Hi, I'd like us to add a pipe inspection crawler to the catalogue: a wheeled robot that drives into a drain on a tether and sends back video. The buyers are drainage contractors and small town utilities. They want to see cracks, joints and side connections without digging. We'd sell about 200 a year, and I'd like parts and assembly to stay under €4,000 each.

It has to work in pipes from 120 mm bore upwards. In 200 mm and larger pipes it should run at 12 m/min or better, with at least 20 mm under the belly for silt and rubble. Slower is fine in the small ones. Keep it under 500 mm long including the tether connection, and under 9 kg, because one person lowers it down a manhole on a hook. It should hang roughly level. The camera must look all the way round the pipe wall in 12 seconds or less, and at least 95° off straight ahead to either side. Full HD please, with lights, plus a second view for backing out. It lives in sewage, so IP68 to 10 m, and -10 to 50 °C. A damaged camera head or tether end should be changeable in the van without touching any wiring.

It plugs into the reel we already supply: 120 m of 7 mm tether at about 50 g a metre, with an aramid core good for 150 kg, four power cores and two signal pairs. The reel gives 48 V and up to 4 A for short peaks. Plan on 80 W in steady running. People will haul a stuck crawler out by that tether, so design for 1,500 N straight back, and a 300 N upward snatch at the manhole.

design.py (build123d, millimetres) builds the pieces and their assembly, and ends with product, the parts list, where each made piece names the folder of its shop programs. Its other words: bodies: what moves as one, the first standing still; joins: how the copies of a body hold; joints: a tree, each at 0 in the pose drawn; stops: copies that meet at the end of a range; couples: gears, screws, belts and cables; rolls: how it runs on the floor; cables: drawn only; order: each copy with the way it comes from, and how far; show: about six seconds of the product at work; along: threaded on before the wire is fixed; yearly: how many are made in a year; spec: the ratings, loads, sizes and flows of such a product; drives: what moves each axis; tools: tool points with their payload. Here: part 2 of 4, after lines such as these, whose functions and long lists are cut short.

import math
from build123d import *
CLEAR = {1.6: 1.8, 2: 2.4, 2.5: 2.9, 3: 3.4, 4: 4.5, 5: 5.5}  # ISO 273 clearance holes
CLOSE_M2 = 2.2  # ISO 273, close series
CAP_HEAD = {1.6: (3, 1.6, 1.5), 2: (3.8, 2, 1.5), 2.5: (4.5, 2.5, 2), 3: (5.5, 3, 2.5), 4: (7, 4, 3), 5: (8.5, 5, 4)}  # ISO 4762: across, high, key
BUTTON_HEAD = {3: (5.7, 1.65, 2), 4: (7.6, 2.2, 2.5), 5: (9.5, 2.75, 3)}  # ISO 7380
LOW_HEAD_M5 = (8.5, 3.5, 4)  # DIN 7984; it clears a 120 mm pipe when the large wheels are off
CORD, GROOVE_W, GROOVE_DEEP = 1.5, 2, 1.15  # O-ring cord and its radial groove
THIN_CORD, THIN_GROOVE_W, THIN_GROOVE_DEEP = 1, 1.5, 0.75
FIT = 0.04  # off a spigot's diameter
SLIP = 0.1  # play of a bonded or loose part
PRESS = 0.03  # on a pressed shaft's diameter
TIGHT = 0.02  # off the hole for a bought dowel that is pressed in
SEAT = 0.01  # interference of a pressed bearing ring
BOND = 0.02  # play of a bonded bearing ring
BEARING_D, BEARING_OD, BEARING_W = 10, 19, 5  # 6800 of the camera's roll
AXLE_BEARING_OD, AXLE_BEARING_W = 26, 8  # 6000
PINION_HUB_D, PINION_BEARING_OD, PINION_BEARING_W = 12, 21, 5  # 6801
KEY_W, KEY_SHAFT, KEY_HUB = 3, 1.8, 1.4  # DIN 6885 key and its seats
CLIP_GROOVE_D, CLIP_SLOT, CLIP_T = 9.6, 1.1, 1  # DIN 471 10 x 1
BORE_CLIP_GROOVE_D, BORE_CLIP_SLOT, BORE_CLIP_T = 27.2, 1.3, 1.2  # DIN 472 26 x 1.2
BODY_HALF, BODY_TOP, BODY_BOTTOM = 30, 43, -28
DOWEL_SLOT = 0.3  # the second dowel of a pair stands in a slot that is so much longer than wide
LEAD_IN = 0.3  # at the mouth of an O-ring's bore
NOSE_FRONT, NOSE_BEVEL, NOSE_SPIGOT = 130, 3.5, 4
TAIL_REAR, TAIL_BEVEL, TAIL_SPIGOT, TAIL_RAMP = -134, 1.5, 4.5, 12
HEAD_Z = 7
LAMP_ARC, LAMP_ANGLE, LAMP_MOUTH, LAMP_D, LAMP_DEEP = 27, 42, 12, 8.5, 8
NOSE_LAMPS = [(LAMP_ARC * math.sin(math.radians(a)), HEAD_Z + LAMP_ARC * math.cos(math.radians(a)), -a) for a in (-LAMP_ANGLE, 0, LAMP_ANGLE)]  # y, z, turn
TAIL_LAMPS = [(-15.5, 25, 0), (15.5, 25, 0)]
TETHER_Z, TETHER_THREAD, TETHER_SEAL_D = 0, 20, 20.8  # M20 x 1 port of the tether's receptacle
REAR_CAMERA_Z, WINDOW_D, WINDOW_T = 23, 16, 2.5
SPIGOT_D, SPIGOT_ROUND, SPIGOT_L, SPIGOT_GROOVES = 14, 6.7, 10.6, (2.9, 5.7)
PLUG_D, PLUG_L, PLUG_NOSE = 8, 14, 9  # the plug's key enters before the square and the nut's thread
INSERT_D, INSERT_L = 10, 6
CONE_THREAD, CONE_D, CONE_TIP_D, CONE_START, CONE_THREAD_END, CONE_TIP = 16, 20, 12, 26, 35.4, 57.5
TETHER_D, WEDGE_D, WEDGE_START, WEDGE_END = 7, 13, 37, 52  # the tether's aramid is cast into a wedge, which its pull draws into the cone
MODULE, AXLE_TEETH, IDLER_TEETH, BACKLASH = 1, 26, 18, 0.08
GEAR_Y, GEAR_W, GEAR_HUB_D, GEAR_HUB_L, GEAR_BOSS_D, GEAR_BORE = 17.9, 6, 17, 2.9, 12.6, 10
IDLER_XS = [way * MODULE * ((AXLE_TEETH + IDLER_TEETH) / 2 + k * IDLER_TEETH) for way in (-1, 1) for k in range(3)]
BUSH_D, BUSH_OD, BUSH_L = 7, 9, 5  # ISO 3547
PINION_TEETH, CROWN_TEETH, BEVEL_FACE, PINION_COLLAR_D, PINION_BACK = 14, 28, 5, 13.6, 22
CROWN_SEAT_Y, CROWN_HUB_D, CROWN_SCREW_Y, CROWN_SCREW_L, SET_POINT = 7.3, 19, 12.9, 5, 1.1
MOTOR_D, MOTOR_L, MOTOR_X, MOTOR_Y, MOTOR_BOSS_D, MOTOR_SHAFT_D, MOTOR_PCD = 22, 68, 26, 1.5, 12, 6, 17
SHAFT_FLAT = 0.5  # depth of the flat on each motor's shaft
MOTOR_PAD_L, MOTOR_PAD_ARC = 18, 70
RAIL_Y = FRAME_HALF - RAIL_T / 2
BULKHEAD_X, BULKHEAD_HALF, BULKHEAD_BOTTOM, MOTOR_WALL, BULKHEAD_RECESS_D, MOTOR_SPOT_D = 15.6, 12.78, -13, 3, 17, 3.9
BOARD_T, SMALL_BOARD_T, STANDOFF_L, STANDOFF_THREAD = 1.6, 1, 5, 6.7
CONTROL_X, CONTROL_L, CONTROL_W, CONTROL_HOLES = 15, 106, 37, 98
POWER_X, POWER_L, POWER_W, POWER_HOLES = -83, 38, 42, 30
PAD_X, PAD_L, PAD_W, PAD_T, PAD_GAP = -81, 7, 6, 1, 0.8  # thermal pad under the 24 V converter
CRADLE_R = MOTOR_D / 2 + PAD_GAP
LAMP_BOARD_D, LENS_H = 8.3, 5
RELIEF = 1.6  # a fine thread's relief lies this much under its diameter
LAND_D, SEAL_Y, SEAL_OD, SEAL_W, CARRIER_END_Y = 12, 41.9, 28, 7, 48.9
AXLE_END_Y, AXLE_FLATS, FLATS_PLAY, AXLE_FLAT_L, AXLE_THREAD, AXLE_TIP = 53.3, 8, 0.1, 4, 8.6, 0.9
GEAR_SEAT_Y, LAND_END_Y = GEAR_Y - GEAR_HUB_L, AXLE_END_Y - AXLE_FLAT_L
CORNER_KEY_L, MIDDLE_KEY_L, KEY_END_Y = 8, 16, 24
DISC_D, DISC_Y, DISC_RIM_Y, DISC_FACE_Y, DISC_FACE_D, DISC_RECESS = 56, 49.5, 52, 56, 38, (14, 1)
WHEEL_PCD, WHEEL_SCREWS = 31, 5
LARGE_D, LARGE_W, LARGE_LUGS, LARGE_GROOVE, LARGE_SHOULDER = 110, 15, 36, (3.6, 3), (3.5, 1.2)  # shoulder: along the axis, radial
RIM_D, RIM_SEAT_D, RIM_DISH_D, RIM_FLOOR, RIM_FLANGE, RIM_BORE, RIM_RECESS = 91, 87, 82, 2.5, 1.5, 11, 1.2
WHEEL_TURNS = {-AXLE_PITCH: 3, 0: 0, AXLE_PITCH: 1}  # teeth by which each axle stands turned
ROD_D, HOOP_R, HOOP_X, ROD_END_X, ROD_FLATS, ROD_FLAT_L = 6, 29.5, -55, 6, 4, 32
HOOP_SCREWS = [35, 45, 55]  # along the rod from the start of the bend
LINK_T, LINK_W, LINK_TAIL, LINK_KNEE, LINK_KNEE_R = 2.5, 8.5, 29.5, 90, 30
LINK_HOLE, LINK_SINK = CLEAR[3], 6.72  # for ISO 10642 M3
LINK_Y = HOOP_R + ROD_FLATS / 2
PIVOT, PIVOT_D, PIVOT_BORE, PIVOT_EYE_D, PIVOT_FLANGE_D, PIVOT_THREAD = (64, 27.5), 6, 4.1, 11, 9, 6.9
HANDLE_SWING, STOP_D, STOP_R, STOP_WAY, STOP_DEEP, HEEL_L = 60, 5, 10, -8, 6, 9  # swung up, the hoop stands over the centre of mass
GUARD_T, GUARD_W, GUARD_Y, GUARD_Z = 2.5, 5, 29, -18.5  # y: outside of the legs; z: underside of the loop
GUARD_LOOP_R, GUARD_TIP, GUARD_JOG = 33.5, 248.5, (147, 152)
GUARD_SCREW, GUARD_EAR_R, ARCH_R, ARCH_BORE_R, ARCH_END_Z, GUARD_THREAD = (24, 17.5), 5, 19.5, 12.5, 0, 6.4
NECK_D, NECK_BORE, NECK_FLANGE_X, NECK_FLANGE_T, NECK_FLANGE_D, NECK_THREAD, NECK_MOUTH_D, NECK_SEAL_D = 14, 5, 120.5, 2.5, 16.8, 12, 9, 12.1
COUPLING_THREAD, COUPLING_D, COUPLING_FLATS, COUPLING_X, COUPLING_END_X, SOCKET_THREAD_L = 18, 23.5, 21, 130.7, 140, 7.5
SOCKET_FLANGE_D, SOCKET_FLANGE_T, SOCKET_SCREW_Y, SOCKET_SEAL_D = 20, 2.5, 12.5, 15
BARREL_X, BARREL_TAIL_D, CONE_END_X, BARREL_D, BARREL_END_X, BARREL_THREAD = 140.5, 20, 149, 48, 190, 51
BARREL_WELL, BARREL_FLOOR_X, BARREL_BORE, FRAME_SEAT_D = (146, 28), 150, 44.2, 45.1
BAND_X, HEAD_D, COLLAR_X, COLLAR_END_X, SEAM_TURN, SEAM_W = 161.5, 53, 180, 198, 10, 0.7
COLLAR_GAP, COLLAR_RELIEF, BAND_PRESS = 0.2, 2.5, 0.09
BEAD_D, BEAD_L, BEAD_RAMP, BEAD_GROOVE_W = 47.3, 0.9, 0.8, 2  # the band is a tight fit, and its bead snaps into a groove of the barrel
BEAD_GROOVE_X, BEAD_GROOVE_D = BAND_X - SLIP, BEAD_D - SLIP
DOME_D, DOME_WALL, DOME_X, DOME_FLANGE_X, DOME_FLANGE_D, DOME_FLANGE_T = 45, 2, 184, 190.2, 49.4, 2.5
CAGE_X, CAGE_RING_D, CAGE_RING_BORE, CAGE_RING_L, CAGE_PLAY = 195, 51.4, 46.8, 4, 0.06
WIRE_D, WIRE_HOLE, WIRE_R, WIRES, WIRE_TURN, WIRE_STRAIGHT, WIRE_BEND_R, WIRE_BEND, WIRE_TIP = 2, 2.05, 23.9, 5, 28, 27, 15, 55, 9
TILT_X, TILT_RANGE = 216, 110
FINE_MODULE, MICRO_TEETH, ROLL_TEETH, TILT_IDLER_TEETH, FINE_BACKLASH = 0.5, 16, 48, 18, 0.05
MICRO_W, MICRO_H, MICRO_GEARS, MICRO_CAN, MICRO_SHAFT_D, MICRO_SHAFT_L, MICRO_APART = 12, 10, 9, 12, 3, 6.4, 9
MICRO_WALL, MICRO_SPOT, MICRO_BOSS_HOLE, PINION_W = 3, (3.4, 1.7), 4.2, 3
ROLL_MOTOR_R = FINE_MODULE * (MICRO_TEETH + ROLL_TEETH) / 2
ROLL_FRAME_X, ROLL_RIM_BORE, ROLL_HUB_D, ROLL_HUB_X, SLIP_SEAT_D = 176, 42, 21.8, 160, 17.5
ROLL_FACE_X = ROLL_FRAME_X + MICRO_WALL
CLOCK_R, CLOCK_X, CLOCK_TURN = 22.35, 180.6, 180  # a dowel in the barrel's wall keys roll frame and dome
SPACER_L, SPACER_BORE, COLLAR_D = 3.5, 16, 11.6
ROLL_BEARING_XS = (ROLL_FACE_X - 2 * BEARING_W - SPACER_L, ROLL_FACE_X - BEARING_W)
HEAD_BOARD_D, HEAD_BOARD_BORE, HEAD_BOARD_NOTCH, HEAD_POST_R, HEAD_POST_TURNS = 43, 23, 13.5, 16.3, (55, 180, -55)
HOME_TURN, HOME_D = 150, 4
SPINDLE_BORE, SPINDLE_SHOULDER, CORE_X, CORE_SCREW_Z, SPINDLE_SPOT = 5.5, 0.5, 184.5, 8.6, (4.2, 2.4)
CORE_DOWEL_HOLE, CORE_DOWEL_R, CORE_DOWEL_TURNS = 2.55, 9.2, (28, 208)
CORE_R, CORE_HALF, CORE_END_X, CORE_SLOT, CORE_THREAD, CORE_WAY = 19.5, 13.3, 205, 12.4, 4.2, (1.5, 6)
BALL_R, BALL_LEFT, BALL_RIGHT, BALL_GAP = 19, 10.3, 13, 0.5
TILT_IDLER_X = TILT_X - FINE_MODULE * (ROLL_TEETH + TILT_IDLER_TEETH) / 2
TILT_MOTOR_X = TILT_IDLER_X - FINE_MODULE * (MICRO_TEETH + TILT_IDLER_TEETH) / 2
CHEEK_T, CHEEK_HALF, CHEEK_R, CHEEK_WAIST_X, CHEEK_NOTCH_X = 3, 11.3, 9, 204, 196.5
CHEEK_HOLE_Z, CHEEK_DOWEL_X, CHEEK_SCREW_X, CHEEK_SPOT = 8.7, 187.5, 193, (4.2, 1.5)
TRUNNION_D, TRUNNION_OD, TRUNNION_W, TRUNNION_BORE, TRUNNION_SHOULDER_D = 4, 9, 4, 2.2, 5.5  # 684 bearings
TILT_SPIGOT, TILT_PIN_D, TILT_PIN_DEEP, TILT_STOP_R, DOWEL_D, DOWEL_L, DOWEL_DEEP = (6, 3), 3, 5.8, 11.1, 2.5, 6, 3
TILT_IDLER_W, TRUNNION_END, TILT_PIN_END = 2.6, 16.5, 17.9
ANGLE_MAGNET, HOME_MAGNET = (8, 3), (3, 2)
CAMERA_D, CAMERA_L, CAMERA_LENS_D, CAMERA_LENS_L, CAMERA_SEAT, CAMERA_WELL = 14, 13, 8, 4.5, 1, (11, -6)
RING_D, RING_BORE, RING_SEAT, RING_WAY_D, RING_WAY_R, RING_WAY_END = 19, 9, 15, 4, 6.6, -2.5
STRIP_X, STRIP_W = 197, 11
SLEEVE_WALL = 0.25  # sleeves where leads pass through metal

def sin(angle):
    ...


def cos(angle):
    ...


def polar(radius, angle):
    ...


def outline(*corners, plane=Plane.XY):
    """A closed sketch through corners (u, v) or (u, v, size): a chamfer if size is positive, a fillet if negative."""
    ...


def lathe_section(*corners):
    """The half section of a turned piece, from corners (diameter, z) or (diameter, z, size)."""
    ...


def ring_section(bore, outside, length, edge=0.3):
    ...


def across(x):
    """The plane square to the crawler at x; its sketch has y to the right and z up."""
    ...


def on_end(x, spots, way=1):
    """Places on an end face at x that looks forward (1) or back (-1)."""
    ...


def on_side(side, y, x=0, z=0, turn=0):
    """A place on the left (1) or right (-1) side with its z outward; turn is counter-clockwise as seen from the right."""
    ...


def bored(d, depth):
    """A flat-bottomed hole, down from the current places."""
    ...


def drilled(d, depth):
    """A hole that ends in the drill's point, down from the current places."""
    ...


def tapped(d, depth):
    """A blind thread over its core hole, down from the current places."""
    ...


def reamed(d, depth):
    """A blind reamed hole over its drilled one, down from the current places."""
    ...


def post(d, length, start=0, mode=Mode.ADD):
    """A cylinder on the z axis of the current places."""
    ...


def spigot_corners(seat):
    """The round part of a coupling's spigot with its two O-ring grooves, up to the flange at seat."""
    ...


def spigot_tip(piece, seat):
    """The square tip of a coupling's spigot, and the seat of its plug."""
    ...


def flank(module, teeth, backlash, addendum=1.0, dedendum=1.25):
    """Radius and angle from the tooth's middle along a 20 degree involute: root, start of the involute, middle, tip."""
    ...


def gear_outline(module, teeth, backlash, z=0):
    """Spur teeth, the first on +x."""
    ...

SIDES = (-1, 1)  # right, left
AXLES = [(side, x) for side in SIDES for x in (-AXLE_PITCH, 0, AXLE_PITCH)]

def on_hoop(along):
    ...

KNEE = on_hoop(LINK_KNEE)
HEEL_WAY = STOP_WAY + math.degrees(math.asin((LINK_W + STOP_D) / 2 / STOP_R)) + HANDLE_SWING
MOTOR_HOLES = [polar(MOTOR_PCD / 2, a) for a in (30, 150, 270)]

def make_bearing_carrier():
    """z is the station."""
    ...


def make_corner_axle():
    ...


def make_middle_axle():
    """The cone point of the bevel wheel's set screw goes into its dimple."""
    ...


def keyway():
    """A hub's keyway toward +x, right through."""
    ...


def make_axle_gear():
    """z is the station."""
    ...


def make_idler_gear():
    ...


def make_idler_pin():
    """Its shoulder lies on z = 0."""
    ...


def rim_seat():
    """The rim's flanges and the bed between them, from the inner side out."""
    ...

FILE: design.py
def make_large_rim():
    floor, end, (recess_d, recess) = DISC_FACE_Y + RIM_FLOOR, DISC_FACE_Y + LARGE_W, DISC_RECESS
    pilot = DISC_FACE_Y - recess + 0.1
    with BuildPart() as rim:
        revolve(lathe_section((RIM_BORE, pilot), (recess_d - FIT, pilot, 0.3), (recess_d - FIT, DISC_FACE_Y), *rim_seat(), (RIM_DISH_D, end, 1), (RIM_DISH_D, floor, -1),
                              (recess_d, floor), (recess_d, floor - RIM_RECESS), (RIM_BORE, floor - RIM_RECESS)), Axis.Z)
        with PolarLocations(WHEEL_PCD / 2, WHEEL_SCREWS):
            post(CLEAR[4], RIM_FLOOR, DISC_FACE_Y, Mode.SUBTRACT)
    return rim.part


def make_large_tyre():
    start, end, (along, down), (wide, deep) = DISC_FACE_Y, DISC_FACE_Y + LARGE_W, LARGE_SHOULDER, LARGE_GROOVE
    with BuildPart() as tyre:
        revolve(lathe_section(*rim_seat(), (LARGE_D - 2 * down, end), (LARGE_D, end - along), (LARGE_D, start + along), (LARGE_D - 2 * down, start)), Axis.Z)
        with BuildSketch(Plane.XY.offset(start)):
            with PolarLocations(LARGE_D / 2, LARGE_LUGS, start_angle=180 / LARGE_LUGS):
                RectangleRounded(2 * deep, wide, 1)
        extrude(amount=LARGE_W, mode=Mode.SUBTRACT)
    return tyre.part


# ---- Handle and guard
ROD_L = ROD_END_X - HOOP_X


def make_handle_hoop():
    with BuildPart() as hoop:
        with BuildLine() as path:
            Line((ROD_L, -HOOP_R), (0, -HOOP_R))
            ThreePointArc((0, -HOOP_R), (-HOOP_R, 0), (0, HOOP_R))
            Line((0, HOOP_R), (ROD_L, HOOP_R))
        with BuildSketch(across(ROD_L)):
            with Locations((-HOOP_R, 0)):
                Circle(ROD_D / 2)
        sweep(path=path.wire())
        with BuildSketch():  # flats for link and nuts, with the cutter's run-out
            with Locations(*[(ROD_L, s * HOOP_R + t * (ROD_FLATS + ROD_D) / 2) for s in SIDES for t in SIDES]):
                SlotCenterToCenter(2 * ROD_FLAT_L, ROD_D)
        extrude(amount=ROD_D, both=True, mode=Mode.SUBTRACT)
        with Locations(*[on_side(1, 2 * HOOP_R, x) for x in HOOP_SCREWS]):
            bored(LINK_HOLE, 4 * HOOP_R)
    return hoop.part


def handle_link(side):
    """Flat, with the pivot at the origin, as seen from the right; countersunk on its outer face."""
    at = lambda p: (p[0] - PIVOT[0], p[1] - PIVOT[1])
    with BuildPart() as link:
        with BuildSketch():
            with BuildLine():
                FilletPolyline(at(on_hoop(LINK_TAIL)), at(KNEE), (0, 0), radius=LINK_KNEE_R)
            trace(line_width=LINK_W)
            fillet(vertices().sort_by(Axis.X)[:2], 1.5)
            Circle(PIVOT_EYE_D / 2)
            with PolarLocations(HEEL_L / 2, 1, start_angle=HEEL_WAY):  # the heel meets the stop pin
                RectangleRounded(HEEL_L, LINK_W, 1.5)
            Circle(PIVOT_D / 2, mode=Mode.SUBTRACT)
        extrude(amount=LINK_T / 2, both=True)
        with Locations(*[Plane((*at(on_hoop(a)), -side * LINK_T / 2), z_dir=(0, 0, -side)) for a in HOOP_SCREWS]):
            CounterSinkHole(LINK_HOLE / 2, LINK_SINK / 2, counter_sink_angle=90)
    return link.part


def make_right_link():
    return handle_link(-1)


def make_left_link():
    return handle_link(1)


PIVOT_L = LINK_Y + LINK_T + 0.15 - BODY_HALF


def make_handle_bush():
    flange = LINK_Y - BODY_HALF - 0.1
    with BuildPart() as bush:
        revolve(lathe_section((PIVOT_BORE, 0), (PIVOT_FLANGE_D, 0, 0.3), (PIVOT_FLANGE_D, flange), (PIVOT_D - 0.1, flange), (PIVOT_D - 0.1, PIVOT_L, 0.3), (PIVOT_BORE, PIVOT_L)), Axis.Z)
    return bush.part


GUARD_BEND_X, GUARD_BEND_Z = NOSE_FRONT + 2 * GUARD_T, GUARD_Z + 2 * GUARD_T  # the bend's axis; its inner radius is one thickness


def guard_plate():
    """The guard's upright part, in y and z: an arch over the coupling, two ears and two legs."""
    with BuildSketch() as plate:
        with Locations((0, HEAD_Z)):
            Circle(ARCH_R)
        with Locations((0, GUARD_SCREW[1] - 1)):
            Rectangle(2 * GUARD_SCREW[0], 2 * GUARD_EAR_R - 2)
        with Locations((0, ARCH_END_Z)):
            Rectangle(2 * GUARD_Y, ARCH_R, align=(Align.CENTER, Align.MAX), mode=Mode.SUBTRACT)
        with Locations((0, HEAD_Z)):
            Circle(ARCH_BORE_R, mode=Mode.SUBTRACT)
            Rectangle(2 * ARCH_BORE_R, ARCH_R, align=(Align.CENTER, Align.MAX), mode=Mode.SUBTRACT)
        with Locations(*[(s * GUARD_SCREW[0], GUARD_SCREW[1]) for s in SIDES]):
            Circle(GUARD_EAR_R)
        with Locations(*[(s * (GUARD_Y - GUARD_W / 2), GUARD_BEND_Z) for s in SIDES]):
            Rectangle(GUARD_W, GUARD_SCREW[1] - GUARD_BEND_Z, align=(Align.CENTER, Align.MIN))
        fillet(plate.vertices().filter_by(lambda v: abs(v.Y - GUARD_SCREW[1] - GUARD_EAR_R + 2) < 0.01), 3)
        fillet(plate.vertices().filter_by(lambda v: abs(v.Y - ARCH_END_Z) < 0.01), 1)
        with Locations(*[(s * GUARD_SCREW[0], GUARD_SCREW[1]) for s in SIDES]):
            Circle(CLEAR[4] / 2, mode=Mode.SUBTRACT)
    return plate.sketch


def guard_loop():
    """The guard's level part, in x and y: two cranked arms and the bow."""
    centre, (near, far) = GUARD_TIP - GUARD_LOOP_R, GUARD_JOG
    with BuildSketch() as loop:
        for inset, shift, mode in ((0, 0, Mode.ADD), (GUARD_W, 2, Mode.SUBTRACT)):
            narrow, wide = GUARD_Y - inset, GUARD_LOOP_R - inset
            half = [(GUARD_BEND_X, narrow), (near + shift, narrow, -2), (far + shift, wide, -2), (centre, wide)]
            add(outline(*[(x, -y, *r) for x, y, *r in half], *half[::-1]), mode=mode)
            with Locations((centre, 0)):
                Circle(wide, mode=mode)
    return loop.sketch


def make_guard():
    with BuildPart() as guard:
        extrude(across(NOSE_FRONT) * guard_plate(), GUARD_T, dir=(1, 0, 0))
        extrude(Plane.XY.offset(GUARD_Z) * guard_loop(), GUARD_T, dir=(0, 0, 1))
        with BuildSketch(Plane.XY.offset(GUARD_BEND_Z)):
            with Locations(*[(NOSE_FRONT + GUARD_T / 2, s * (GUARD_Y - GUARD_W / 2)) for s in SIDES]):
                Rectangle(GUARD_T, GUARD_W)
        revolve(axis=Axis((GUARD_BEND_X, 0, GUARD_BEND_Z), (0, -1, 0)), revolution_arc=90)
    return guard.part


# ---- Camera head; on its turned pieces z is the place along the crawler
def make_camera_neck():
    tube_x, relief, relief_end, end = NECK_FLANGE_X + NECK_FLANGE_T, NECK_SEAL_D - 2 * THIN_GROOVE_DEEP, BARREL_X + THIN_GROOVE_W, BARREL_WELL[0]
    with BuildPart() as neck:
        revolve(lathe_section((NECK_BORE, NECK_FLANGE_X - SPIGOT_ROUND), *spigot_corners(NECK_FLANGE_X), (NECK_FLANGE_D, NECK_FLANGE_X, 0.3), (NECK_FLANGE_D, tube_x),
                              (NECK_D, tube_x), (NECK_D, BARREL_X), (relief, BARREL_X), (relief, relief_end), (NECK_THREAD, relief_end), (NECK_THREAD, end, 0.6),
                              (NECK_BORE, end, (NECK_MOUTH_D - NECK_BORE) / 2)), Axis.Z)
        spigot_tip(neck, NECK_FLANGE_X)
    return neck.part


def make_coupling_nut():
    start, relief, bore = NECK_FLANGE_X + NECK_FLANGE_T, COUPLING_THREAD - RELIEF, NECK_D + 0.1
    with BuildPart() as nut:
        revolve(lathe_section((bore, start, 0.3), (COUPLING_THREAD, start, 0.6), (COUPLING_THREAD, COUPLING_X - 2), (relief, COUPLING_X - 2), (relief, COUPLING_X),
                              (COUPLING_D, COUPLING_X, 0.5), (COUPLING_D, COUPLING_END_X, 0.8), (bore, COUPLING_END_X, 0.3)), Axis.Z)
        with Locations((0, 0, COUPLING_X)):
            with PolarLocations(COUPLING_FLATS / 2, 6):  # flats for a thin spanner
                Box(COUPLING_D, COUPLING_D, COUPLING_D, align=(Align.MIN, Align.CENTER, Align.MIN), mode=Mode.SUBTRACT)
    return nut.part


def make_camera_barrel():
    (well_x, well_d), relief, mouth = BARREL_WELL, BARREL_THREAD - RELIEF, DOME_D + 2 * GROOVE_DEEP
    groove = [(BARREL_D, BEAD_GROOVE_X), (BEAD_GROOVE_D, BEAD_GROOVE_X), (BEAD_GROOVE_D, BEAD_GROOVE_X + BEAD_GROOVE_W), (BARREL_D, BEAD_GROOVE_X + BEAD_GROOVE_W)]
    with BuildPart() as barrel:
        revolve(lathe_section(
            (NECK_SEAL_D, BARREL_X, LEAD_IN), (BARREL_TAIL_D, BARREL_X), (BARREL_D, CONE_END_X, -1), *groove, (BARREL_D, COLLAR_X), (relief, COLLAR_X), (relief, COLLAR_X + 2), (BARREL_THREAD, COLLAR_X + 2),
            (BARREL_THREAD, BARREL_END_X, 0.6), (mouth, BARREL_END_X, LEAD_IN), (mouth, BARREL_END_X - GROOVE_W), (FRAME_SEAT_D, BARREL_END_X - GROOVE_W, 0.3), (FRAME_SEAT_D, ROLL_FRAME_X),
            (BARREL_BORE, ROLL_FRAME_X), (BARREL_BORE, BARREL_FLOOR_X, -0.5), (well_d, BARREL_FLOOR_X), (well_d, well_x, -0.5), (NECK_THREAD, well_x),
            (NECK_THREAD, BARREL_X + THIN_GROOVE_W), (NECK_SEAL_D, BARREL_X + THIN_GROOVE_W)), Axis.Z)
        with Locations(polar(CLOCK_R, CLOCK_TURN)):
            post(DOWEL_D, BARREL_END_X - CLOCK_X, CLOCK_X, Mode.SUBTRACT)
    return barrel.part


def make_barrel_band():
    bore, length = BARREL_D - BAND_PRESS, COLLAR_X - BAND_X
    with BuildPart() as band:
        revolve(lathe_section((BEAD_D, 0), (HEAD_D, 0, 0.4), (HEAD_D, length, 0.4), (bore, length, 0.4), (bore, BEAD_L + BEAD_RAMP), (BEAD_D, BEAD_L)), Axis.Z)
        with Locations((HEAD_D / 2, 0, 0)):  # seam
            Box(SEAM_W * sin(45), SEAM_W * sin(45), 2 * HEAD_D, rotation=(0, 0, 45), mode=Mode.SUBTRACT)
    return band.part


def make_dome_collar():
    lip, relief, bore = DOME_FLANGE_X + DOME_FLANGE_T, BARREL_THREAD + 0.2, DOME_D + 0.3
    with BuildPart() as collar:
        revolve(lathe_section((BARREL_THREAD, COLLAR_X + COLLAR_GAP), (HEAD_D, COLLAR_X + COLLAR_GAP, 0.2), (HEAD_D, COLLAR_END_X, 0.2), (CAGE_RING_D, COLLAR_END_X, 0.2), (CAGE_RING_D, CAGE_X), (bore, CAGE_X), (bore, lip),
                              (relief, lip), (relief, lip - COLLAR_RELIEF), (BARREL_THREAD, lip - COLLAR_RELIEF)), Axis.Z)
    return collar.part


def clock_notch(z, radius):
    """A notch for the barrel's dowel, from outside to its round end at that radius."""
    with BuildSketch(Plane.XY.offset(z)) as sketch:
        with PolarLocations(radius + DOWEL_D, 1, start_angle=CLOCK_TURN):
            SlotCenterToCenter(2 * DOWEL_D, DOWEL_D + SLIP)
    return sketch.sketch


DOME_NOTCH = CLOCK_X + DOWEL_L + 2 * SLIP - DOME_X


def make_dome():
    flange_end, inside = DOME_FLANGE_X + DOME_FLANGE_T, DOME_D - 2 * DOME_WALL
    with BuildPart() as dome:
        post(DOME_D, TILT_X - DOME_X, DOME_X)
        chamfer(dome.faces().sort_by(Axis.Z)[0].edges(), 0.4)
        post(DOME_FLANGE_D, flange_end - DOME_FLANGE_X, DOME_FLANGE_X)
        with Locations((0, 0, TILT_X)):
            Sphere(DOME_D / 2, 0, 90, align=None)
            Sphere(inside / 2, 0, 90, align=None, mode=Mode.SUBTRACT)
        post(inside, TILT_X - DOME_X, DOME_X, Mode.SUBTRACT)
        extrude(clock_notch(DOME_X, inside / 2 - 1), DOME_NOTCH, mode=Mode.SUBTRACT)
    return dome.part


def make_cage_ring():
    with BuildPart() as ring:
        revolve(ring_section(CAGE_RING_BORE, CAGE_RING_D - CAGE_PLAY, CAGE_RING_L, 0.4), Axis.Z)
        with PolarLocations(WIRE_R, WIRES):
            Hole(WIRE_HOLE / 2)
    return ring.part


def make_cage_wire():
    """It starts at the origin along +z and bends toward -x."""
    with BuildPart() as wire:
        with BuildLine(Plane.XZ) as path:
            straight = Line((0, 0), (0, WIRE_STRAIGHT))
            bend = CenterArc((-WIRE_BEND_R, WIRE_STRAIGHT), WIRE_BEND_R, 0, WIRE_BEND)
            PolarLine(bend @ 1, WIRE_TIP, 90 + WIRE_BEND)
        with BuildSketch():
            Circle(WIRE_D / 2)
        sweep(path=path.wire())
    return wire.part


def micro_motor_seat():
    """Holes for a micro gear motor behind a wall whose outer face is the current place; its screws lie along y."""
    bored(MICRO_BOSS_HOLE, MICRO_WALL)
    with Locations(*[(0, s * MICRO_APART / 2) for s in SIDES]):
        CounterBoreHole(CLEAR[1.6] / 2, MICRO_SPOT[0] / 2, MICRO_SPOT[1], MICRO_WALL)


def make_roll_frame():
    """The roll motor stands on +x."""
    outside = FRAME_SEAT_D - FIT
    with BuildPart() as frame:
        revolve(lathe_section((SLIP_SEAT_D, ROLL_HUB_X, 0.3), (ROLL_HUB_D, ROLL_HUB_X, 0.3), (ROLL_HUB_D, ROLL_FRAME_X), (outside, ROLL_FRAME_X, 0.15), (outside, DOME_X), (ROLL_RIM_BORE, DOME_X),
                              (ROLL_RIM_BORE, ROLL_FACE_X), (BEARING_OD + BOND, ROLL_FACE_X, 0.3), (BEARING_OD + BOND, ROLL_BEARING_XS[0]), (SLIP_SEAT_D, ROLL_BEARING_XS[0])), Axis.Z)
        extrude(clock_notch(ROLL_FRAME_X, ROLL_RIM_BORE / 2), DOME_X - ROLL_FRAME_X, mode=Mode.SUBTRACT)
        with Locations((0, 0, ROLL_FACE_X)):
            with Locations((ROLL_MOTOR_R, 0)):
                micro_motor_seat()
            for d, turns in ((2, HEAD_POST_TURNS), (HOME_D, [HOME_TURN])):
                with Locations(*[polar(HEAD_POST_R, a) for a in turns]):
                    bored(d, MICRO_WALL)
    return frame.part


SPINDLE_SEAT_X = ROLL_BEARING_XS[0]
SPINDLE_REAR_X = SPINDLE_SEAT_X - CLIP_SLOT - AXLE_TIP
ROLL_GEAR_X = ROLL_FACE_X + SPINDLE_SHOULDER


def make_roll_spindle():
    groove, journal = SPINDLE_SEAT_X - CLIP_SLOT, BEARING_D - BOND
    with BuildPart() as spindle:
        revolve(lathe_section((0, SPINDLE_REAR_X), (journal, SPINDLE_REAR_X, 0.3), (journal, groove), (CLIP_GROOVE_D, groove), (CLIP_GROOVE_D, SPINDLE_SEAT_X), (journal, SPINDLE_SEAT_X),
                              (journal, ROLL_FACE_X), (COLLAR_D, ROLL_FACE_X), (COLLAR_D, ROLL_GEAR_X), (0, ROLL_GEAR_X)), Axis.Z)
        extrude(gear_outline(FINE_MODULE, ROLL_TEETH, FINE_BACKLASH, ROLL_GEAR_X), CORE_X - ROLL_GEAR_X, dir=(0, 0, 1))
        post(SPINDLE_BORE, CORE_X, mode=Mode.SUBTRACT)
        with Locations(*[Plane((s * CORE_SCREW_Z, 0, ROLL_GEAR_X), z_dir=(0, 0, -1)) for s in SIDES]):
            CounterBoreHole(CLOSE_M2 / 2, SPINDLE_SPOT[0] / 2, SPINDLE_SPOT[1])
        with Locations(*[polar(CORE_DOWEL_R, a) for a in CORE_DOWEL_TURNS]):
            post(CORE_DOWEL_HOLE, CORE_X - ROLL_GEAR_X, ROLL_GEAR_X, Mode.SUBTRACT)
    return spindle.part


def d_bore(shaft):
    """The bore for a motor's shaft, with its flat toward +y."""
    with BuildSketch() as sketch:
        Circle((shaft + FIT) / 2)
        with Locations((0, (shaft + FIT) / 2 - SHAFT_FLAT)):
            Rectangle(shaft, shaft, align=(Align.CENTER, Align.MIN), mode=Mode.SUBTRACT)
    return sketch.sketch


def fine_gear(teeth, width, bore):
    with BuildPart() as gear:
        extrude(gear_outline(FINE_MODULE, teeth, FINE_BACKLASH), width, dir=(0, 0, 1))
        extrude(bore, width, mode=Mode.SUBTRACT)
    return gear.part


def make_camera_pinion():
    return fine_gear(MICRO_TEETH, PINION_W, d_bore(MICRO_SHAFT_D))


def make_tilt_idler():
    return fine_gear(TILT_IDLER_TEETH, TILT_IDLER_W, Circle((DOWEL_D + SLIP) / 2))


def core_section():
    with BuildSketch(across(CORE_X)) as sketch:
        Circle(CORE_R)
        Rectangle(2 * CORE_HALF, 2 * CORE_R + 1, mode=Mode.INTERSECT)
    return sketch.sketch


def ball_room():
    with BuildSketch(Plane.XZ) as sketch:
        with Locations((TILT_X, 0)):
            Circle(BALL_R + BALL_GAP)
    return sketch.sketch


HOME_SPOT, *CORE_DOWELS = [(-r * sin(turn), r * cos(turn)) for r, turn in ((HEAD_POST_R, HOME_TURN), *[(CORE_DOWEL_R, a) for a in CORE_DOWEL_TURNS])]


def make_fork_core():
    """In the crawler's directions, with the roll axis as its x axis."""
    with BuildPart() as core:
        extrude(core_section(), CORE_END_X - CORE_X)
        extrude(ball_room(), CORE_R, both=True, mode=Mode.SUBTRACT)
        for y, grow in ((BALL_LEFT, Align.MIN), (BALL_LEFT - MICRO_WALL, Align.MAX)):  # rooms for the gears and for the motor, with the motor's wall between them
            with Locations((CORE_X, y, 0)):
                Box(2 * CORE_R, 2 * CORE_R, CORE_SLOT, align=(Align.MIN, grow, Align.CENTER), mode=Mode.SUBTRACT)
        with Locations((CORE_X, 0, 0)):  # way for the camera's lead
            Box(2 * CORE_WAY[0], 2 * CORE_R, CORE_WAY[1], mode=Mode.SUBTRACT)
        with Locations(on_side(1, BALL_LEFT, TILT_MOTOR_X)):
            micro_motor_seat()
        with Locations(*on_end(CORE_X, [(0, s * CORE_SCREW_Z) for s in SIDES], -1), *[on_side(side, CORE_HALF, CHEEK_SCREW_X, s * CHEEK_HOLE_Z) for side in SIDES for s in SIDES]):
            tapped(2, CORE_THREAD)
        with Locations(*[on_side(side, CORE_HALF, CHEEK_DOWEL_X, s * CHEEK_HOLE_Z) for side in SIDES for s in SIDES]):
            reamed(DOWEL_D - TIGHT, DOWEL_DEEP)
        with Locations(*on_end(CORE_X, CORE_DOWELS, -1)):
            reamed(DOWEL_D - TIGHT, DOWEL_DEEP)
        with Locations(*on_end(CORE_X, [HOME_SPOT], -1)):
            bored(HOME_MAGNET[0] + SLIP, HOME_MAGNET[1])
    return core.part


def cheek_outline():
    with BuildSketch() as sketch:
        half = [(CORE_X, CORE_SLOT / 2), (CORE_X, CHEEK_HALF, -1), (CHEEK_WAIST_X - 3, CHEEK_HALF, -3), (CHEEK_WAIST_X + 1, CHEEK_R, -3), (TILT_X, CHEEK_R)]
        add(outline((CHEEK_NOTCH_X, -CORE_SLOT / 2, -1), *[(x, -z, *r) for x, z, *r in half], *half[::-1], (CHEEK_NOTCH_X, CORE_SLOT / 2, -1)))
        with Locations((TILT_X, 0)):
            Circle(CHEEK_R)
    return sketch.sketch


def make_fork_cheek():
    """x is the place along the crawler; its inner face lies on z = 0."""
    with BuildPart() as cheek:
        extrude(cheek_outline(), CHEEK_T, dir=(0, 0, 1))
        with Locations((TILT_X, 0)):
            Hole((TRUNNION_OD + BOND) / 2)
        with Locations((TILT_IDLER_X, 0)):
            Hole((DOWEL_D - TIGHT) / 2)
        with BuildSketch():
            with Locations((CHEEK_DOWEL_X, -CHEEK_HOLE_Z)):
                Circle(DOWEL_D / 2)
            with Locations((CHEEK_DOWEL_X, CHEEK_HOLE_Z)):
                SlotCenterToCenter(DOWEL_SLOT, DOWEL_D + FIT, rotation=90)
        extrude(amount=CHEEK_T, mode=Mode.SUBTRACT)
        with Locations(*[(CHEEK_SCREW_X, s * CHEEK_HOLE_Z, CHEEK_T) for s in SIDES]):
            CounterBoreHole(CLOSE_M2 / 2, CHEEK_SPOT[0] / 2, CHEEK_SPOT[1])
    return cheek.part


def make_camera_ball():
    """Its centre is the origin; it looks along +x, and z is the tilt axis, toward the right."""
    with BuildPart() as ball:
        Sphere(BALL_R)
        split(bisect_by=Plane.XY.offset(-BALL_LEFT))
        split(bisect_by=Plane.XY.offset(BALL_RIGHT), keep=Keep.BOTTOM)
        with Locations(*on_end(BALL_R, [(0, 0)])):
            bored(RING_D + 2 * SLIP, BALL_R - RING_SEAT)
            bored(CAMERA_D + SLIP, BALL_R - CAMERA_SEAT)
            bored(CAMERA_WELL[0], BALL_R - CAMERA_WELL[1])
        with Locations(*on_end(BALL_R, [(-RING_WAY_R, 0)])):  # way for the LED ring's lead
            drilled(RING_WAY_D, BALL_R - RING_WAY_END)
        with Locations(Plane((0, 0, -BALL_LEFT), z_dir=(0, 0, -1))):
            bored(TILT_SPIGOT[0], BALL_LEFT)
        with Locations((0, 0, BALL_RIGHT)):
            bored(ANGLE_MAGNET[0] + SLIP, ANGLE_MAGNET[1])
            bored(TILT_PIN_D, BALL_RIGHT)
            with Locations((TILT_STOP_R, 0)):
                reamed(DOWEL_D - TIGHT, DOWEL_DEEP)
    return ball.part


def make_tilt_gear():
    """With the hollow trunnion through which the camera's lead passes; z is the station."""
    spigot_d, spigot_l = TILT_SPIGOT
    start, teeth_end, end = BALL_LEFT - spigot_l, BALL_LEFT + TILT_IDLER_W, TRUNNION_END
    with BuildPart() as gear:
        revolve(lathe_section((0, start), (spigot_d + PRESS, start, 0.3), (spigot_d + PRESS, teeth_end), (TRUNNION_SHOULDER_D, teeth_end), (TRUNNION_SHOULDER_D, CORE_HALF),
                              (TRUNNION_D - BOND, CORE_HALF), (TRUNNION_D - BOND, end, 0.3), (0, end)), Axis.Z)
        extrude(gear_outline(FINE_MODULE, ROLL_TEETH, FINE_BACKLASH, BALL_LEFT), teeth_end - BALL_LEFT, dir=(0, 0, 1))
        post(TRUNNION_BORE, end, mode=Mode.SUBTRACT)
    return gear.part


def make_tilt_pin():
    """z is the station."""
    start, end = BALL_RIGHT - TILT_PIN_DEEP, TILT_PIN_END
    shank, seat = TILT_PIN_D + PRESS, BALL_RIGHT - ANGLE_MAGNET[1]
    with BuildPart() as pin:
        revolve(lathe_section((0, start), (shank, start, 0.3), (shank, seat), (TRUNNION_D - FIT, seat), (TRUNNION_D - FIT, BALL_RIGHT), (TRUNNION_SHOULDER_D, BALL_RIGHT),
                              (TRUNNION_SHOULDER_D, CORE_HALF), (TRUNNION_D - BOND, CORE_HALF), (TRUNNION_D - BOND, end, 0.4), (0, end)), Axis.Z)
    return pin.part


# ---- Circuit boards, bare
def board(length, width, span):
    with BuildPart() as piece:
        with BuildSketch():
            RectangleRounded(length, width, 4)
            with GridLocations(span, 2 * RAIL_Y, 2, 2):
                Circle(1.35, mode=Mode.SUBTRACT)
        extrude(amount=BOARD_T)
    return piece.part


def make_control_board():
    return board(CONTROL_L, CONTROL_W, CONTROL_HOLES)


def make_power_board():
    return board(POWER_L, POWER_W, POWER_HOLES)


def make_lamp_board():
    with BuildPart() as piece:
        post(LAMP_BOARD_D, SMALL_BOARD_T)
    return piece.part

def make_head_board():
    with BuildPart() as piece:
        with BuildSketch() as sketch:
            Circle(HEAD_BOARD_D / 2)
            Circle(HEAD_BOARD_BORE / 2, mode=Mode.SUBTRACT)
            Rectangle(HEAD_BOARD_D, HEAD_BOARD_NOTCH, align=(Align.MIN, Align.CENTER), mode=Mode.SUBTRACT)
            with Locations(*[polar(HEAD_POST_R, a) for a in HEAD_POST_TURNS]):
                Circle(CLOSE_M2 / 2, mode=Mode.SUBTRACT)
        extrude(amount=SMALL_BOARD_T)
        extrude(clock_notch(0, HEAD_BOARD_D / 2 + 0.3), SMALL_BOARD_T, mode=Mode.SUBTRACT)
    return piece.part


def make_led_ring_board():
    with BuildPart() as piece:
        post(RING_D, SMALL_BOARD_T)
        post(RING_BORE, SMALL_BOARD_T, mode=Mode.SUBTRACT)
    return piece.part


def make_tilt_sensor_board():
    """The tilt axis is its origin."""
    with BuildPart() as piece:
        with BuildSketch():
            with Locations((-2, 0)):
                Rectangle(TILT_X - STRIP_X - 2, STRIP_W, align=(Align.MAX, Align.CENTER))
            Circle(TRUNNION_OD / 2 + 0.2, mode=Mode.SUBTRACT)
        extrude(amount=SMALL_BOARD_T)
    return piece.part


# ---- Bought parts
def hex_socket(key, top, depth):
    with BuildSketch(Plane.XY.offset(top)) as sketch:
        RegularPolygon(key / 2, 6, major_radius=False)
    extrude(sketch.sketch, -depth, mode=Mode.SUBTRACT)


def shank(d, length):
    return [(0, -length), (d, -length, 0.12 * d), (d, 0)]


def cap_screw(d, length, sizes=None):
    head, high, key = sizes or CAP_HEAD[d]
    with BuildPart() as screw:
        revolve(lathe_section(*shank(d, length), (head, 0), (head, high, 0.08 * d), (0, high)), Axis.Z)
        hex_socket(key, high, 0.55 * high)
    return screw.part


def button_screw(d, length):
    head, high, key = BUTTON_HEAD[d]
    with BuildPart() as screw:
        with BuildSketch(Plane.XZ):
            with BuildLine():
                Polyline((0.22 * head, high), (0, high), (0, -length), (0.38 * d, -length), (d / 2, 0.12 * d - length), (d / 2, 0), (head / 2, 0), (head / 2, 0.15 * high))
                RadiusArc((head / 2, 0.15 * high), (0.22 * head, high), -0.6 * head)
            make_face()
        revolve(axis=Axis.Z)
        hex_socket(key, high, 0.65 * high)
    return screw.part


def make_link_screw():
    with BuildPart() as screw:  # ISO 10642 M3 x 10
        revolve(lathe_section((0, -10), (3, -10, 0.3), (3, -1.86), (6.72, 0), (0, 0)), Axis.Z)
        hex_socket(2, 0, 1.2)
    return screw.part


def make_blanking_screw():
    with BuildPart() as screw:  # ISO 4026 M4 x 5
        revolve(lathe_section(*shank(4, 5), (0, 0)), Axis.Z)
        hex_socket(2, 0, 2)
    return screw.part


def make_bevel_set_screw():
    with BuildPart() as screw:  # ISO 4027 M3 x 5
        revolve(lathe_section((0, -CROWN_SCREW_L), (3, -CROWN_SCREW_L, SET_POINT), (3, 0), (0, 0)), Axis.Z)
        hex_socket(1.5, 0, 2)
    return screw.part


def hexagon(flats, length, start=0):
    with BuildSketch(Plane.XY.offset(start)) as sketch:
        RegularPolygon(flats / 2, 6, major_radius=False)
    extrude(sketch.sketch, length)


def make_link_nut():
    with BuildPart() as nut:  # ISO 4032 M3
        hexagon(5.5, 2.4)
        revolve(lathe_section((3, 0), (6.4, 0, 0.4), (6.4, 2.4, 0.4), (3, 2.4)), Axis.Z, mode=Mode.INTERSECT)
    return nut.part


def standoff(d, flats, stud):
    with BuildPart() as piece:
        hexagon(flats, STANDOFF_L)
        post(d, stud, -stud)
        post(d, 4, STANDOFF_L - 4, Mode.SUBTRACT)
    return piece.part


def sleeve(bore, outside, length):
    with BuildPart() as piece:
        post(outside, length)
        post(bore, length, mode=Mode.SUBTRACT)
    return piece.part


def make_spring_washer():
    with BuildPart() as washer:  # DIN 127 B M4, pressed flat
        add(sleeve(4.6, 7.6, 0.9))
        with Locations(Location((3.8, 0, 0.45), (30, 0, 0))):
            Box(3.8, 0.28, 3.6, mode=Mode.SUBTRACT)
    return washer.part


def rod(d, length):
    with BuildPart() as piece:
        post(d, length)
        chamfer(piece.edges().filter_by(GeomType.CIRCLE), 0.1 * min(d, length))
    return piece.part


def bearing_rings(bore, outside, width):
    """Inner and outer ring of a ball bearing."""
    split_d = bore + 0.32 * (outside - bore)
    with BuildPart() as inner:
        revolve(lathe_section((bore, 0, 0.2), (split_d, 0), (split_d, width), (bore, width, 0.2)), Axis.Z)
    with BuildPart() as outer:
        revolve(lathe_section((split_d + 0.3, 0), (outside, 0, 0.3), (outside, width, 0.3), (split_d + 0.3, width)), Axis.Z)
    return inner.part, outer.part


def make_idler_bush():
    with BuildPart() as bush:
        revolve(ring_section(BUSH_D, BUSH_OD, BUSH_L), Axis.Z)
    return bush.part


def o_ring(bore, cord):
    with BuildPart() as ring:
        Torus((bore + cord) / 2, cord / 2)
    return ring.part


def cover_seal(length, width, corner):
    """An O-ring as it lies in a cover's groove, inside an opening of that size."""
    with BuildSketch() as middle:
        RectangleRounded(length - GROOVE_DEEP, width - GROOVE_DEEP, corner - GROOVE_DEEP / 2)
    path = middle.sketch.wire()
    with BuildPart() as ring:
        with BuildSketch(Plane(path @ 0, z_dir=path % 0)):
            Circle(CORD / 2)
        sweep(path=path)
    return ring.part


def make_axle_seal():
    """Two short sprung lips, back to back on a steel support: one keeps the water out, the other the nitrogen in."""
    half = [(SEAL_OD, 2.8), (SEAL_OD - 0.8, 3.5), (SEAL_OD - 3.4, 3.5), (SEAL_OD - 3.4, 1), (LAND_D + 4, 1), (LAND_D + 4, 3.1), (LAND_D + 2.4, 3.1), (LAND_D, 2.1), (LAND_D + 1, 1)]  # diameter, and distance from the middle
    with BuildPart() as seal:
        revolve(lathe_section(*[(d, SEAL_W / 2 + z) for d, z in half], *[(d, SEAL_W / 2 - z) for d, z in half[::-1]]), Axis.Z)
    return seal.part


def make_shaft_circlip():
    inner, lug, width, gap = CLIP_GROOVE_D / 2, 3.3, 1.8, 2.4
    with BuildPart() as ring:
        with BuildSketch():
            with Locations((0, 0.2 * width)):
                Circle(inner + 0.8 * width)
            with Locations(*[(s * 2.7, -0.6 * inner) for s in SIDES]):
                Rectangle(3, inner + lug, align=(Align.CENTER, Align.MAX))
            Circle(inner + lug, mode=Mode.INTERSECT)
            Circle(inner, mode=Mode.SUBTRACT)
            Rectangle(gap, inner + 2 * lug, align=(Align.CENTER, Align.MAX), mode=Mode.SUBTRACT)
            with Locations(*[(s * 2.7, -6) for s in SIDES]):
                Circle(0.75, mode=Mode.SUBTRACT)
        extrude(amount=CLIP_T)
    return ring.part


def make_bore_circlip():
    outer, lug, width, gap = BORE_CLIP_GROOVE_D / 2, 4.7, 2.8, 5.3
    with BuildPart() as ring:
        with BuildSketch():
            Circle(outer + width)
            with Locations((0, -0.2 * width)):
                Circle(outer - 0.8 * width, mode=Mode.SUBTRACT)
            with PolarLocations(outer, 2, start_angle=-110, angular_range=80):
                Rectangle(2 * lug, 6.5)
            Circle(outer, mode=Mode.INTERSECT)
            Rectangle(gap, 2 * outer, align=(Align.CENTER, Align.MAX), mode=Mode.SUBTRACT)
            with Locations(*[(s * 4.7, -9.9) for s in SIDES]):
                Circle(1, mode=Mode.SUBTRACT)
        extrude(amount=BORE_CLIP_T)
    return ring.part


def parallel_key(length):
    with BuildPart() as key:
        with BuildSketch():
            SlotOverall(length, KEY_W)
        extrude(amount=KEY_W)
    return key.part


def bevel_blank(teeth, mate, addendum):
    """One tooth of a straight bevel gear with its apex at the origin and its back toward +z, and the root cone's corners (diameter, z), outer and inner."""
    cone = math.degrees(math.atan2(teeth, mate))
    pitch, height = MODULE * teeth / 2, MODULE * mate / 2
    back, shrink = pitch / cos(cone), 1 - BEVEL_FACE / math.hypot(pitch, height)
    side = flank(MODULE, teeth / cos(cone), 2 * BACKLASH, addendum, 2.25 - addendum)
    side = [(side[0][0] - 0.2, side[0][1]), *side[1:]]
    flat = [polar(r, -a) for r, a in side] + [polar(r, a) for r, a in side[::-1]]
    heel = [Vector(pitch + (u - back) * cos(cone), v, height - (u - back) * sin(cone)) for u, v in flat]
    tooth = Solid.make_loft([Wire.make_polygon(heel), Wire.make_polygon([p * shrink for p in heel])], ruled=True)
    root = (2.25 - addendum) * MODULE
    corner = Vector(2 * (pitch - root * cos(cone)), height + root * sin(cone))
    return tooth, (corner.X, corner.Y), (corner.X * shrink, corner.Y * shrink)


def make_bevel_pinion():
    (tooth, heel, toe), journal = bevel_blank(PINION_TEETH, CROWN_TEETH, 1.1), PINION_HUB_D + SEAT
    with BuildPart() as gear:
        revolve(lathe_section((0, toe[1]), toe, heel, (PINION_COLLAR_D, heel[1] + 0.4), (PINION_COLLAR_D, BULKHEAD_X), (journal, BULKHEAD_X),
                              (journal, PINION_BACK, 0.3), (0, PINION_BACK)), Axis.Z)
        extrude(d_bore(MOTOR_SHAFT_D), PINION_BACK, mode=Mode.SUBTRACT)
        with PolarLocations(0, PINION_TEETH, start_angle=180 / PINION_TEETH):
            add(tooth)
    return gear.part


def make_bevel_wheel():
    tooth, heel, toe = bevel_blank(CROWN_TEETH, PINION_TEETH, 0.8)
    front, end = CROWN_SEAT_Y - MOTOR_Y, GEAR_SEAT_Y - MOTOR_Y
    with BuildPart() as gear:
        revolve(lathe_section((GEAR_BORE, front), (toe[0] - 0.6, front), toe, heel, (heel[0] - 1.2, heel[1] + 1.2), (CROWN_HUB_D, heel[1] + 1.2), (CROWN_HUB_D, end, 0.3), (GEAR_BORE, end, 0.5)), Axis.Z)
        with PolarLocations(0, CROWN_TEETH):
            add(tooth)
        keyway()
        with Locations(Plane((0, CROWN_HUB_D / 2, CROWN_SCREW_Y - MOTOR_Y), z_dir=(0, 1, 0))):
            bored(3, CROWN_HUB_D / 2)
    return gear.part


def make_drive_motor():
    """Its face lies on z = 0 and its shaft points to +z."""
    with BuildPart() as motor:
        revolve(lathe_section((0, -MOTOR_L), (MOTOR_D, -MOTOR_L, 0.6), (MOTOR_D, -37), (MOTOR_D - 1, -37), (MOTOR_D - 1, -36), (MOTOR_D, -36), (MOTOR_D, 0, 0.4), (MOTOR_BOSS_D - FIT, 0),
                              (MOTOR_BOSS_D - FIT, 2, 0.3), (MOTOR_SHAFT_D + 0.06, 2), (MOTOR_SHAFT_D + 0.06, -8), (0, -8)), Axis.Z)
        with Locations(*MOTOR_HOLES):
            bored(2, 4.5)
    return motor.part


def output_shaft(d, length, inside, flat_from):
    with BuildPart() as shaft:
        revolve(lathe_section((0, -inside), (d, -inside), (d, length, 0.3), (0, length)), Axis.Z)
        with Locations((0, d / 2 - SHAFT_FLAT, flat_from)):
            Box(d, d, length, align=(Align.CENTER, Align.MIN, Align.MIN), mode=Mode.SUBTRACT)
    return shaft.part


def make_camera_motor():
    """Its face lies on z = 0, its shaft points to +z, and its screws lie along y."""
    top = Align.CENTER, Align.CENTER, Align.MAX
    with BuildPart() as motor:
        Box(MICRO_H, MICRO_W, MICRO_GEARS, align=top)
        with BuildSketch(Plane.XY.offset(-MICRO_GEARS)):
            Circle(MICRO_W / 2)
            Rectangle(MICRO_H, MICRO_W + 1, mode=Mode.INTERSECT)
        extrude(amount=-MICRO_CAN)
        post(4, 0.8)
        post(MICRO_SHAFT_D + 0.06, 5, -4, Mode.SUBTRACT)
        with Locations(*[(0, s * MICRO_APART / 2) for s in SIDES]):
            bored(1.6, 2.4)
        with Locations(*[(0, s * 4, -MICRO_GEARS - MICRO_CAN) for s in SIDES]):
            Box(1.8, 0.4, 1.5, align=top)
    return motor.part


def make_roll_encoder():
    """A board that is soldered onto a camera motor's two tabs, and the magnet on the motor's rear shaft; the motor's end lies on z = 0."""
    top = Align.CENTER, Align.CENTER, Align.MAX
    with BuildPart() as encoder:
        Box(MICRO_H, MICRO_W, SMALL_BOARD_T, align=top)
        post(6, 2, -SMALL_BOARD_T - 2)
        with Locations(*[(0, s * 4) for s in SIDES]):
            Box(1.9, 0.5, SMALL_BOARD_T, align=top, mode=Mode.SUBTRACT)
    return encoder.part


def make_camera_module():
    """Its back lies on z = 0."""
    with BuildPart() as camera:
        post(CAMERA_D, CAMERA_L)
        post(CAMERA_LENS_D, CAMERA_LENS_L, CAMERA_L)
        with Locations((0, 0, CAMERA_L + CAMERA_LENS_L)):
            CounterSinkHole(1.5, 3, 1.6, counter_sink_angle=120)
    return camera.part


def make_lamp_lens():
    with BuildPart() as lens:
        revolve(lathe_section((0, 2.5), (4.5, 2.5), (7.4, 0), (LAMP_D - 0.1, 0), (LAMP_D - 0.1, LENS_H, 0.2), (0, LENS_H)), Axis.Z)
    return lens.part


def keyed_nose():
    """The part of a socket that enters its plug."""
    post(5.9, PLUG_NOSE)
    with Locations((0, 2.9, 0)):
        Box(1.2, 1, PLUG_NOSE, align=(Align.CENTER, Align.CENTER, Align.MIN))


def make_tether_socket():
    """Its keyed nose enters the plug at +z."""
    with BuildPart() as socket:
        post(INSERT_D, INSERT_L, -INSERT_L)
        keyed_nose()
    return socket.part


def make_tether():
    """Its end inside the cone; the rest lies on the reel."""
    with BuildPart() as tether:
        revolve(lathe_section((0, WEDGE_START), (WEDGE_D, WEDGE_START), (TETHER_D + 2 * SLIP, WEDGE_END), (TETHER_D, WEDGE_END), (TETHER_D, CONE_TIP), (0, CONE_TIP)), Axis.Z)
    return tether.part


def valve(high):
    with BuildPart() as piece:
        post(5, 6, -6)
        hexagon(8, 3)
        revolve(lathe_section((0, 3), (7, 3), (7, high, 1), (0, high)), Axis.Z)
    return piece.part


def make_camera_socket():
    """Its flange seats on z = 0, and its keyed nose enters the plug at +z."""
    with BuildPart() as socket:
        with BuildSketch():
            SlotCenterToCenter(2 * SOCKET_SCREW_Y, 8)
            Circle(SOCKET_FLANGE_D / 2)
            with Locations(*[(s * SOCKET_SCREW_Y, 0) for s in SIDES]):
                Circle(CLEAR[3] / 2, mode=Mode.SUBTRACT)
        extrude(amount=-SOCKET_FLANGE_T)
        with Locations((0, 0, -THIN_GROOVE_DEEP)):  # groove of its O-ring
            add(sleeve(SOCKET_SEAL_D, SOCKET_SEAL_D + 2 * THIN_GROOVE_W, THIN_GROOVE_DEEP), mode=Mode.SUBTRACT)
        keyed_nose()
    return socket.part


def make_plug():
    with BuildPart() as plug:
        post(PLUG_D - FIT, PLUG_L)
        post(6, PLUG_NOSE, mode=Mode.SUBTRACT)
        with Locations((0, 3, 0)):
            Box(1.3, 1, PLUG_NOSE, align=(Align.CENTER, Align.CENTER, Align.MIN), mode=Mode.SUBTRACT)
    return plug.part


SLIP_FLANGE_T, SLIP_L, SLIP_PUSH = 2.5, 9.5, 0.08  # its flange is a push fit


def make_slip_ring_stator():
    with BuildPart() as stator:
        revolve(lathe_section((0, -SLIP_L), (12.5, -SLIP_L, 0.5), (12.5, 0), (SLIP_SEAT_D + SLIP_PUSH, 0), (SLIP_SEAT_D + SLIP_PUSH, SLIP_FLANGE_T, 0.3), (SPINDLE_BORE, SLIP_FLANGE_T), (SPINDLE_BORE, -7), (0, -7)), Axis.Z)
    return stator.part


def make_slip_ring_rotor():
    with BuildPart() as rotor:
        post(SPINDLE_BORE - 0.06, 15, -7)
    return rotor.part


def make_motor_pad():
    """As it lies in its cradle, round the z axis."""
    with BuildPart() as pad:
        section = outline((CRADLE_R - PAD_T, 0), (CRADLE_R, 0), (CRADLE_R, MOTOR_PAD_L), (CRADLE_R - PAD_T, MOTOR_PAD_L), plane=Plane.XZ.rotated((0, 0, -90 - MOTOR_PAD_ARC / 2)))
        revolve(section, Axis.Z, MOTOR_PAD_ARC)
    return pad.part


def make_thermal_pad():
    with BuildPart() as pad:
        Box(PAD_L, PAD_W, PAD_T, align=(Align.CENTER, Align.CENTER, Align.MIN))
    return pad.part


def desiccant(length, width, thick):
    with BuildPart() as pack:
        Box(length, width, thick, align=(Align.CENTER, Align.CENTER, Align.MIN))
        fillet(pack.edges().filter_by(Axis.Z), 2)
    return pack.part


# ---- Places in the crawler, with the floor at z = 0
AXLE_Z = LARGE_D / 2
CHASSIS = Location((0, 0, AXLE_Z))
CORNERS = [(side, x) for side, x in AXLES if x]
IDLERS = [(side, x) for side in SIDES for x in IDLER_XS]
HEAD_BOARD_X = ROLL_FRAME_X - STANDOFF_L
REAR_CAMERA_X = TAIL_REAR + WINDOW_T + 0.3 + CAMERA_L + CAMERA_LENS_L
PINION_GAP = 0.2
UPSIDE_DOWN = Rotation(180, 0, 0)


def at(x, y, z):
    return CHASSIS * Location((x, y, z))


def up(z):
    return Location((0, 0, z))


def ends(x, spots, way=1):
    """Places on an end face, in the crawler."""
    return [CHASSIS * plane.location for plane in on_end(x, spots, way)]


def flank_of(side, y, x=0, z=0, turn=0):
    return CHASSIS * on_side(side, y, x, z, turn)


def axle_turn(side, x):
    """The left middle axle stands half a turn round, so that both set screws point up."""
    return WHEEL_TURNS[x] * 360 / AXLE_TEETH + (180 if (side, x) == (1, 0) else 0)


def on_axle(side, x, station=0):
    """A place that turns with an axle."""
    return flank_of(side, station, x, turn=axle_turn(side, x))


def on_idler(side, x, station):
    return flank_of(side, station, x, turn=180 / IDLER_TEETH * (IDLER_XS.index(abs(x)) % 2))


def on_motor(side, ahead=0):
    """A place on a drive motor's axis, ahead of its face; the right motor lies in front of the middle axles, the left one behind."""
    return ends(-side * MOTOR_X, [(side * MOTOR_Y, 0)], side)[0] * up(ahead)


def on_head(x=0, radius=0, turn=0):
    """A place in the camera head with its z forward and its x away from the roll axis; turn runs from the top toward the right."""
    return CHASSIS * Plane((x, 0, HEAD_Z), x_dir=(0, 0, 1), z_dir=(1, 0, 0)).location * Rotation(0, 0, turn) * Location((radius, 0, 0))


def on_fork(side, y, x=TILT_X, z=0, turn=0):
    return flank_of(side, y, x, HEAD_Z + z, turn)


def ring_of(diameter, count, start=0):
    return [Location(polar(diameter / 2, start + k * 360 / count)) for k in range(count)]


RIM_SCREWS = [on_axle(*a, DISC_FACE_Y + RIM_FLOOR) * spot for a in CORNERS for spot in ring_of(WHEEL_PCD, WHEEL_SCREWS)]
LINK_SCREWS = [flank_of(side, LINK_Y + LINK_T, *on_hoop(along)) for side in SIDES for along in HOOP_SCREWS]
LAMPS = [place * Rotation(0, 0, lamp[2]) for place, lamp in zip(ends(NOSE_FRONT - LAMP_DEEP, NOSE_LAMPS) + ends(TAIL_REAR + LAMP_DEEP, TAIL_LAMPS, -1), NOSE_LAMPS + TAIL_LAMPS)]
MICRO_MOTORS = [on_head(ROLL_FRAME_X, ROLL_MOTOR_R), on_fork(1, BALL_LEFT - MICRO_WALL, TILT_MOTOR_X)]  # roll, tilt
MICRO_SHAFTS = [MICRO_MOTORS[0] * Rotation(0, 0, 180 / MICRO_TEETH), MICRO_MOTORS[1]]
SLIP_RING = on_head(ROLL_HUB_X)
TETHER = ends(TAIL_REAR, [(0, TETHER_Z)], -1)[0]


def lead_sleeve(hole, length):
    return sleeve(hole - FIT - 2 * SLEEVE_WALL, hole - FIT, length)


def bay_seal(sizes):
    wide, bottom, top, corner = sizes
    return cover_seal(wide, top - bottom, corner)


if __name__ == "__main__":
    m2x4, m2x5, m2x6, m3x8, m3x10 = cap_screw(2, 4), cap_screw(2, 5), cap_screw(2, 6), cap_screw(3, 8), cap_screw(3, 10)
    m16x3, m25x5, m4x8, m4x10, low5x10 = cap_screw(1.6, 3), cap_screw(2.5, 5), cap_screw(4, 8), cap_screw(4, 10), cap_screw(5, 10, LOW_HEAD_M5)
    button3x6, button4x8, button4x10, button5x10 = button_screw(3, 6), button_screw(4, 8), button_screw(4, 10), button_screw(5, 10)
    washer4, washer5, spring_washer, link_screw, link_nut = sleeve(4.3, 9, 0.8), sleeve(5.3, 10, 1), make_spring_washer(), make_link_screw(), make_link_nut()
    set_screw, blanking_screw = make_bevel_set_screw(), make_blanking_screw()
    dowel25, dowel3x8, stop_pin, standoff2, standoff25 = rod(DOWEL_D, DOWEL_L), rod(3, 8), rod(STOP_D, 10), standoff(2, 4, 3), standoff(2.5, 5, 6)
    inner_ring, outer_ring = bearing_rings(BEARING_D, BEARING_OD, BEARING_W)
    axle_inner, axle_outer = bearing_rings(BEARING_D, AXLE_BEARING_OD, AXLE_BEARING_W)
    pinion_inner, pinion_outer = bearing_rings(PINION_HUB_D, PINION_BEARING_OD, PINION_BEARING_W)
    small_inner, small_outer = bearing_rings(TRUNNION_D, TRUNNION_OD, TRUNNION_W)
    carrier, axle_seal, port_seal, motor_pad = make_bearing_carrier(), make_axle_seal(), o_ring(28, CORD), make_motor_pad()
    shaft_clip, bore_clip, corner_key, middle_key = make_shaft_circlip(), make_bore_circlip(), parallel_key(CORNER_KEY_L), parallel_key(MIDDLE_KEY_L)
    corner_axle, middle_axle, axle_gear, idler, idler_bush, idler_pin = make_corner_axle(), make_middle_axle(), make_axle_gear(), make_idler_gear(), make_idler_bush(), make_idler_pin()
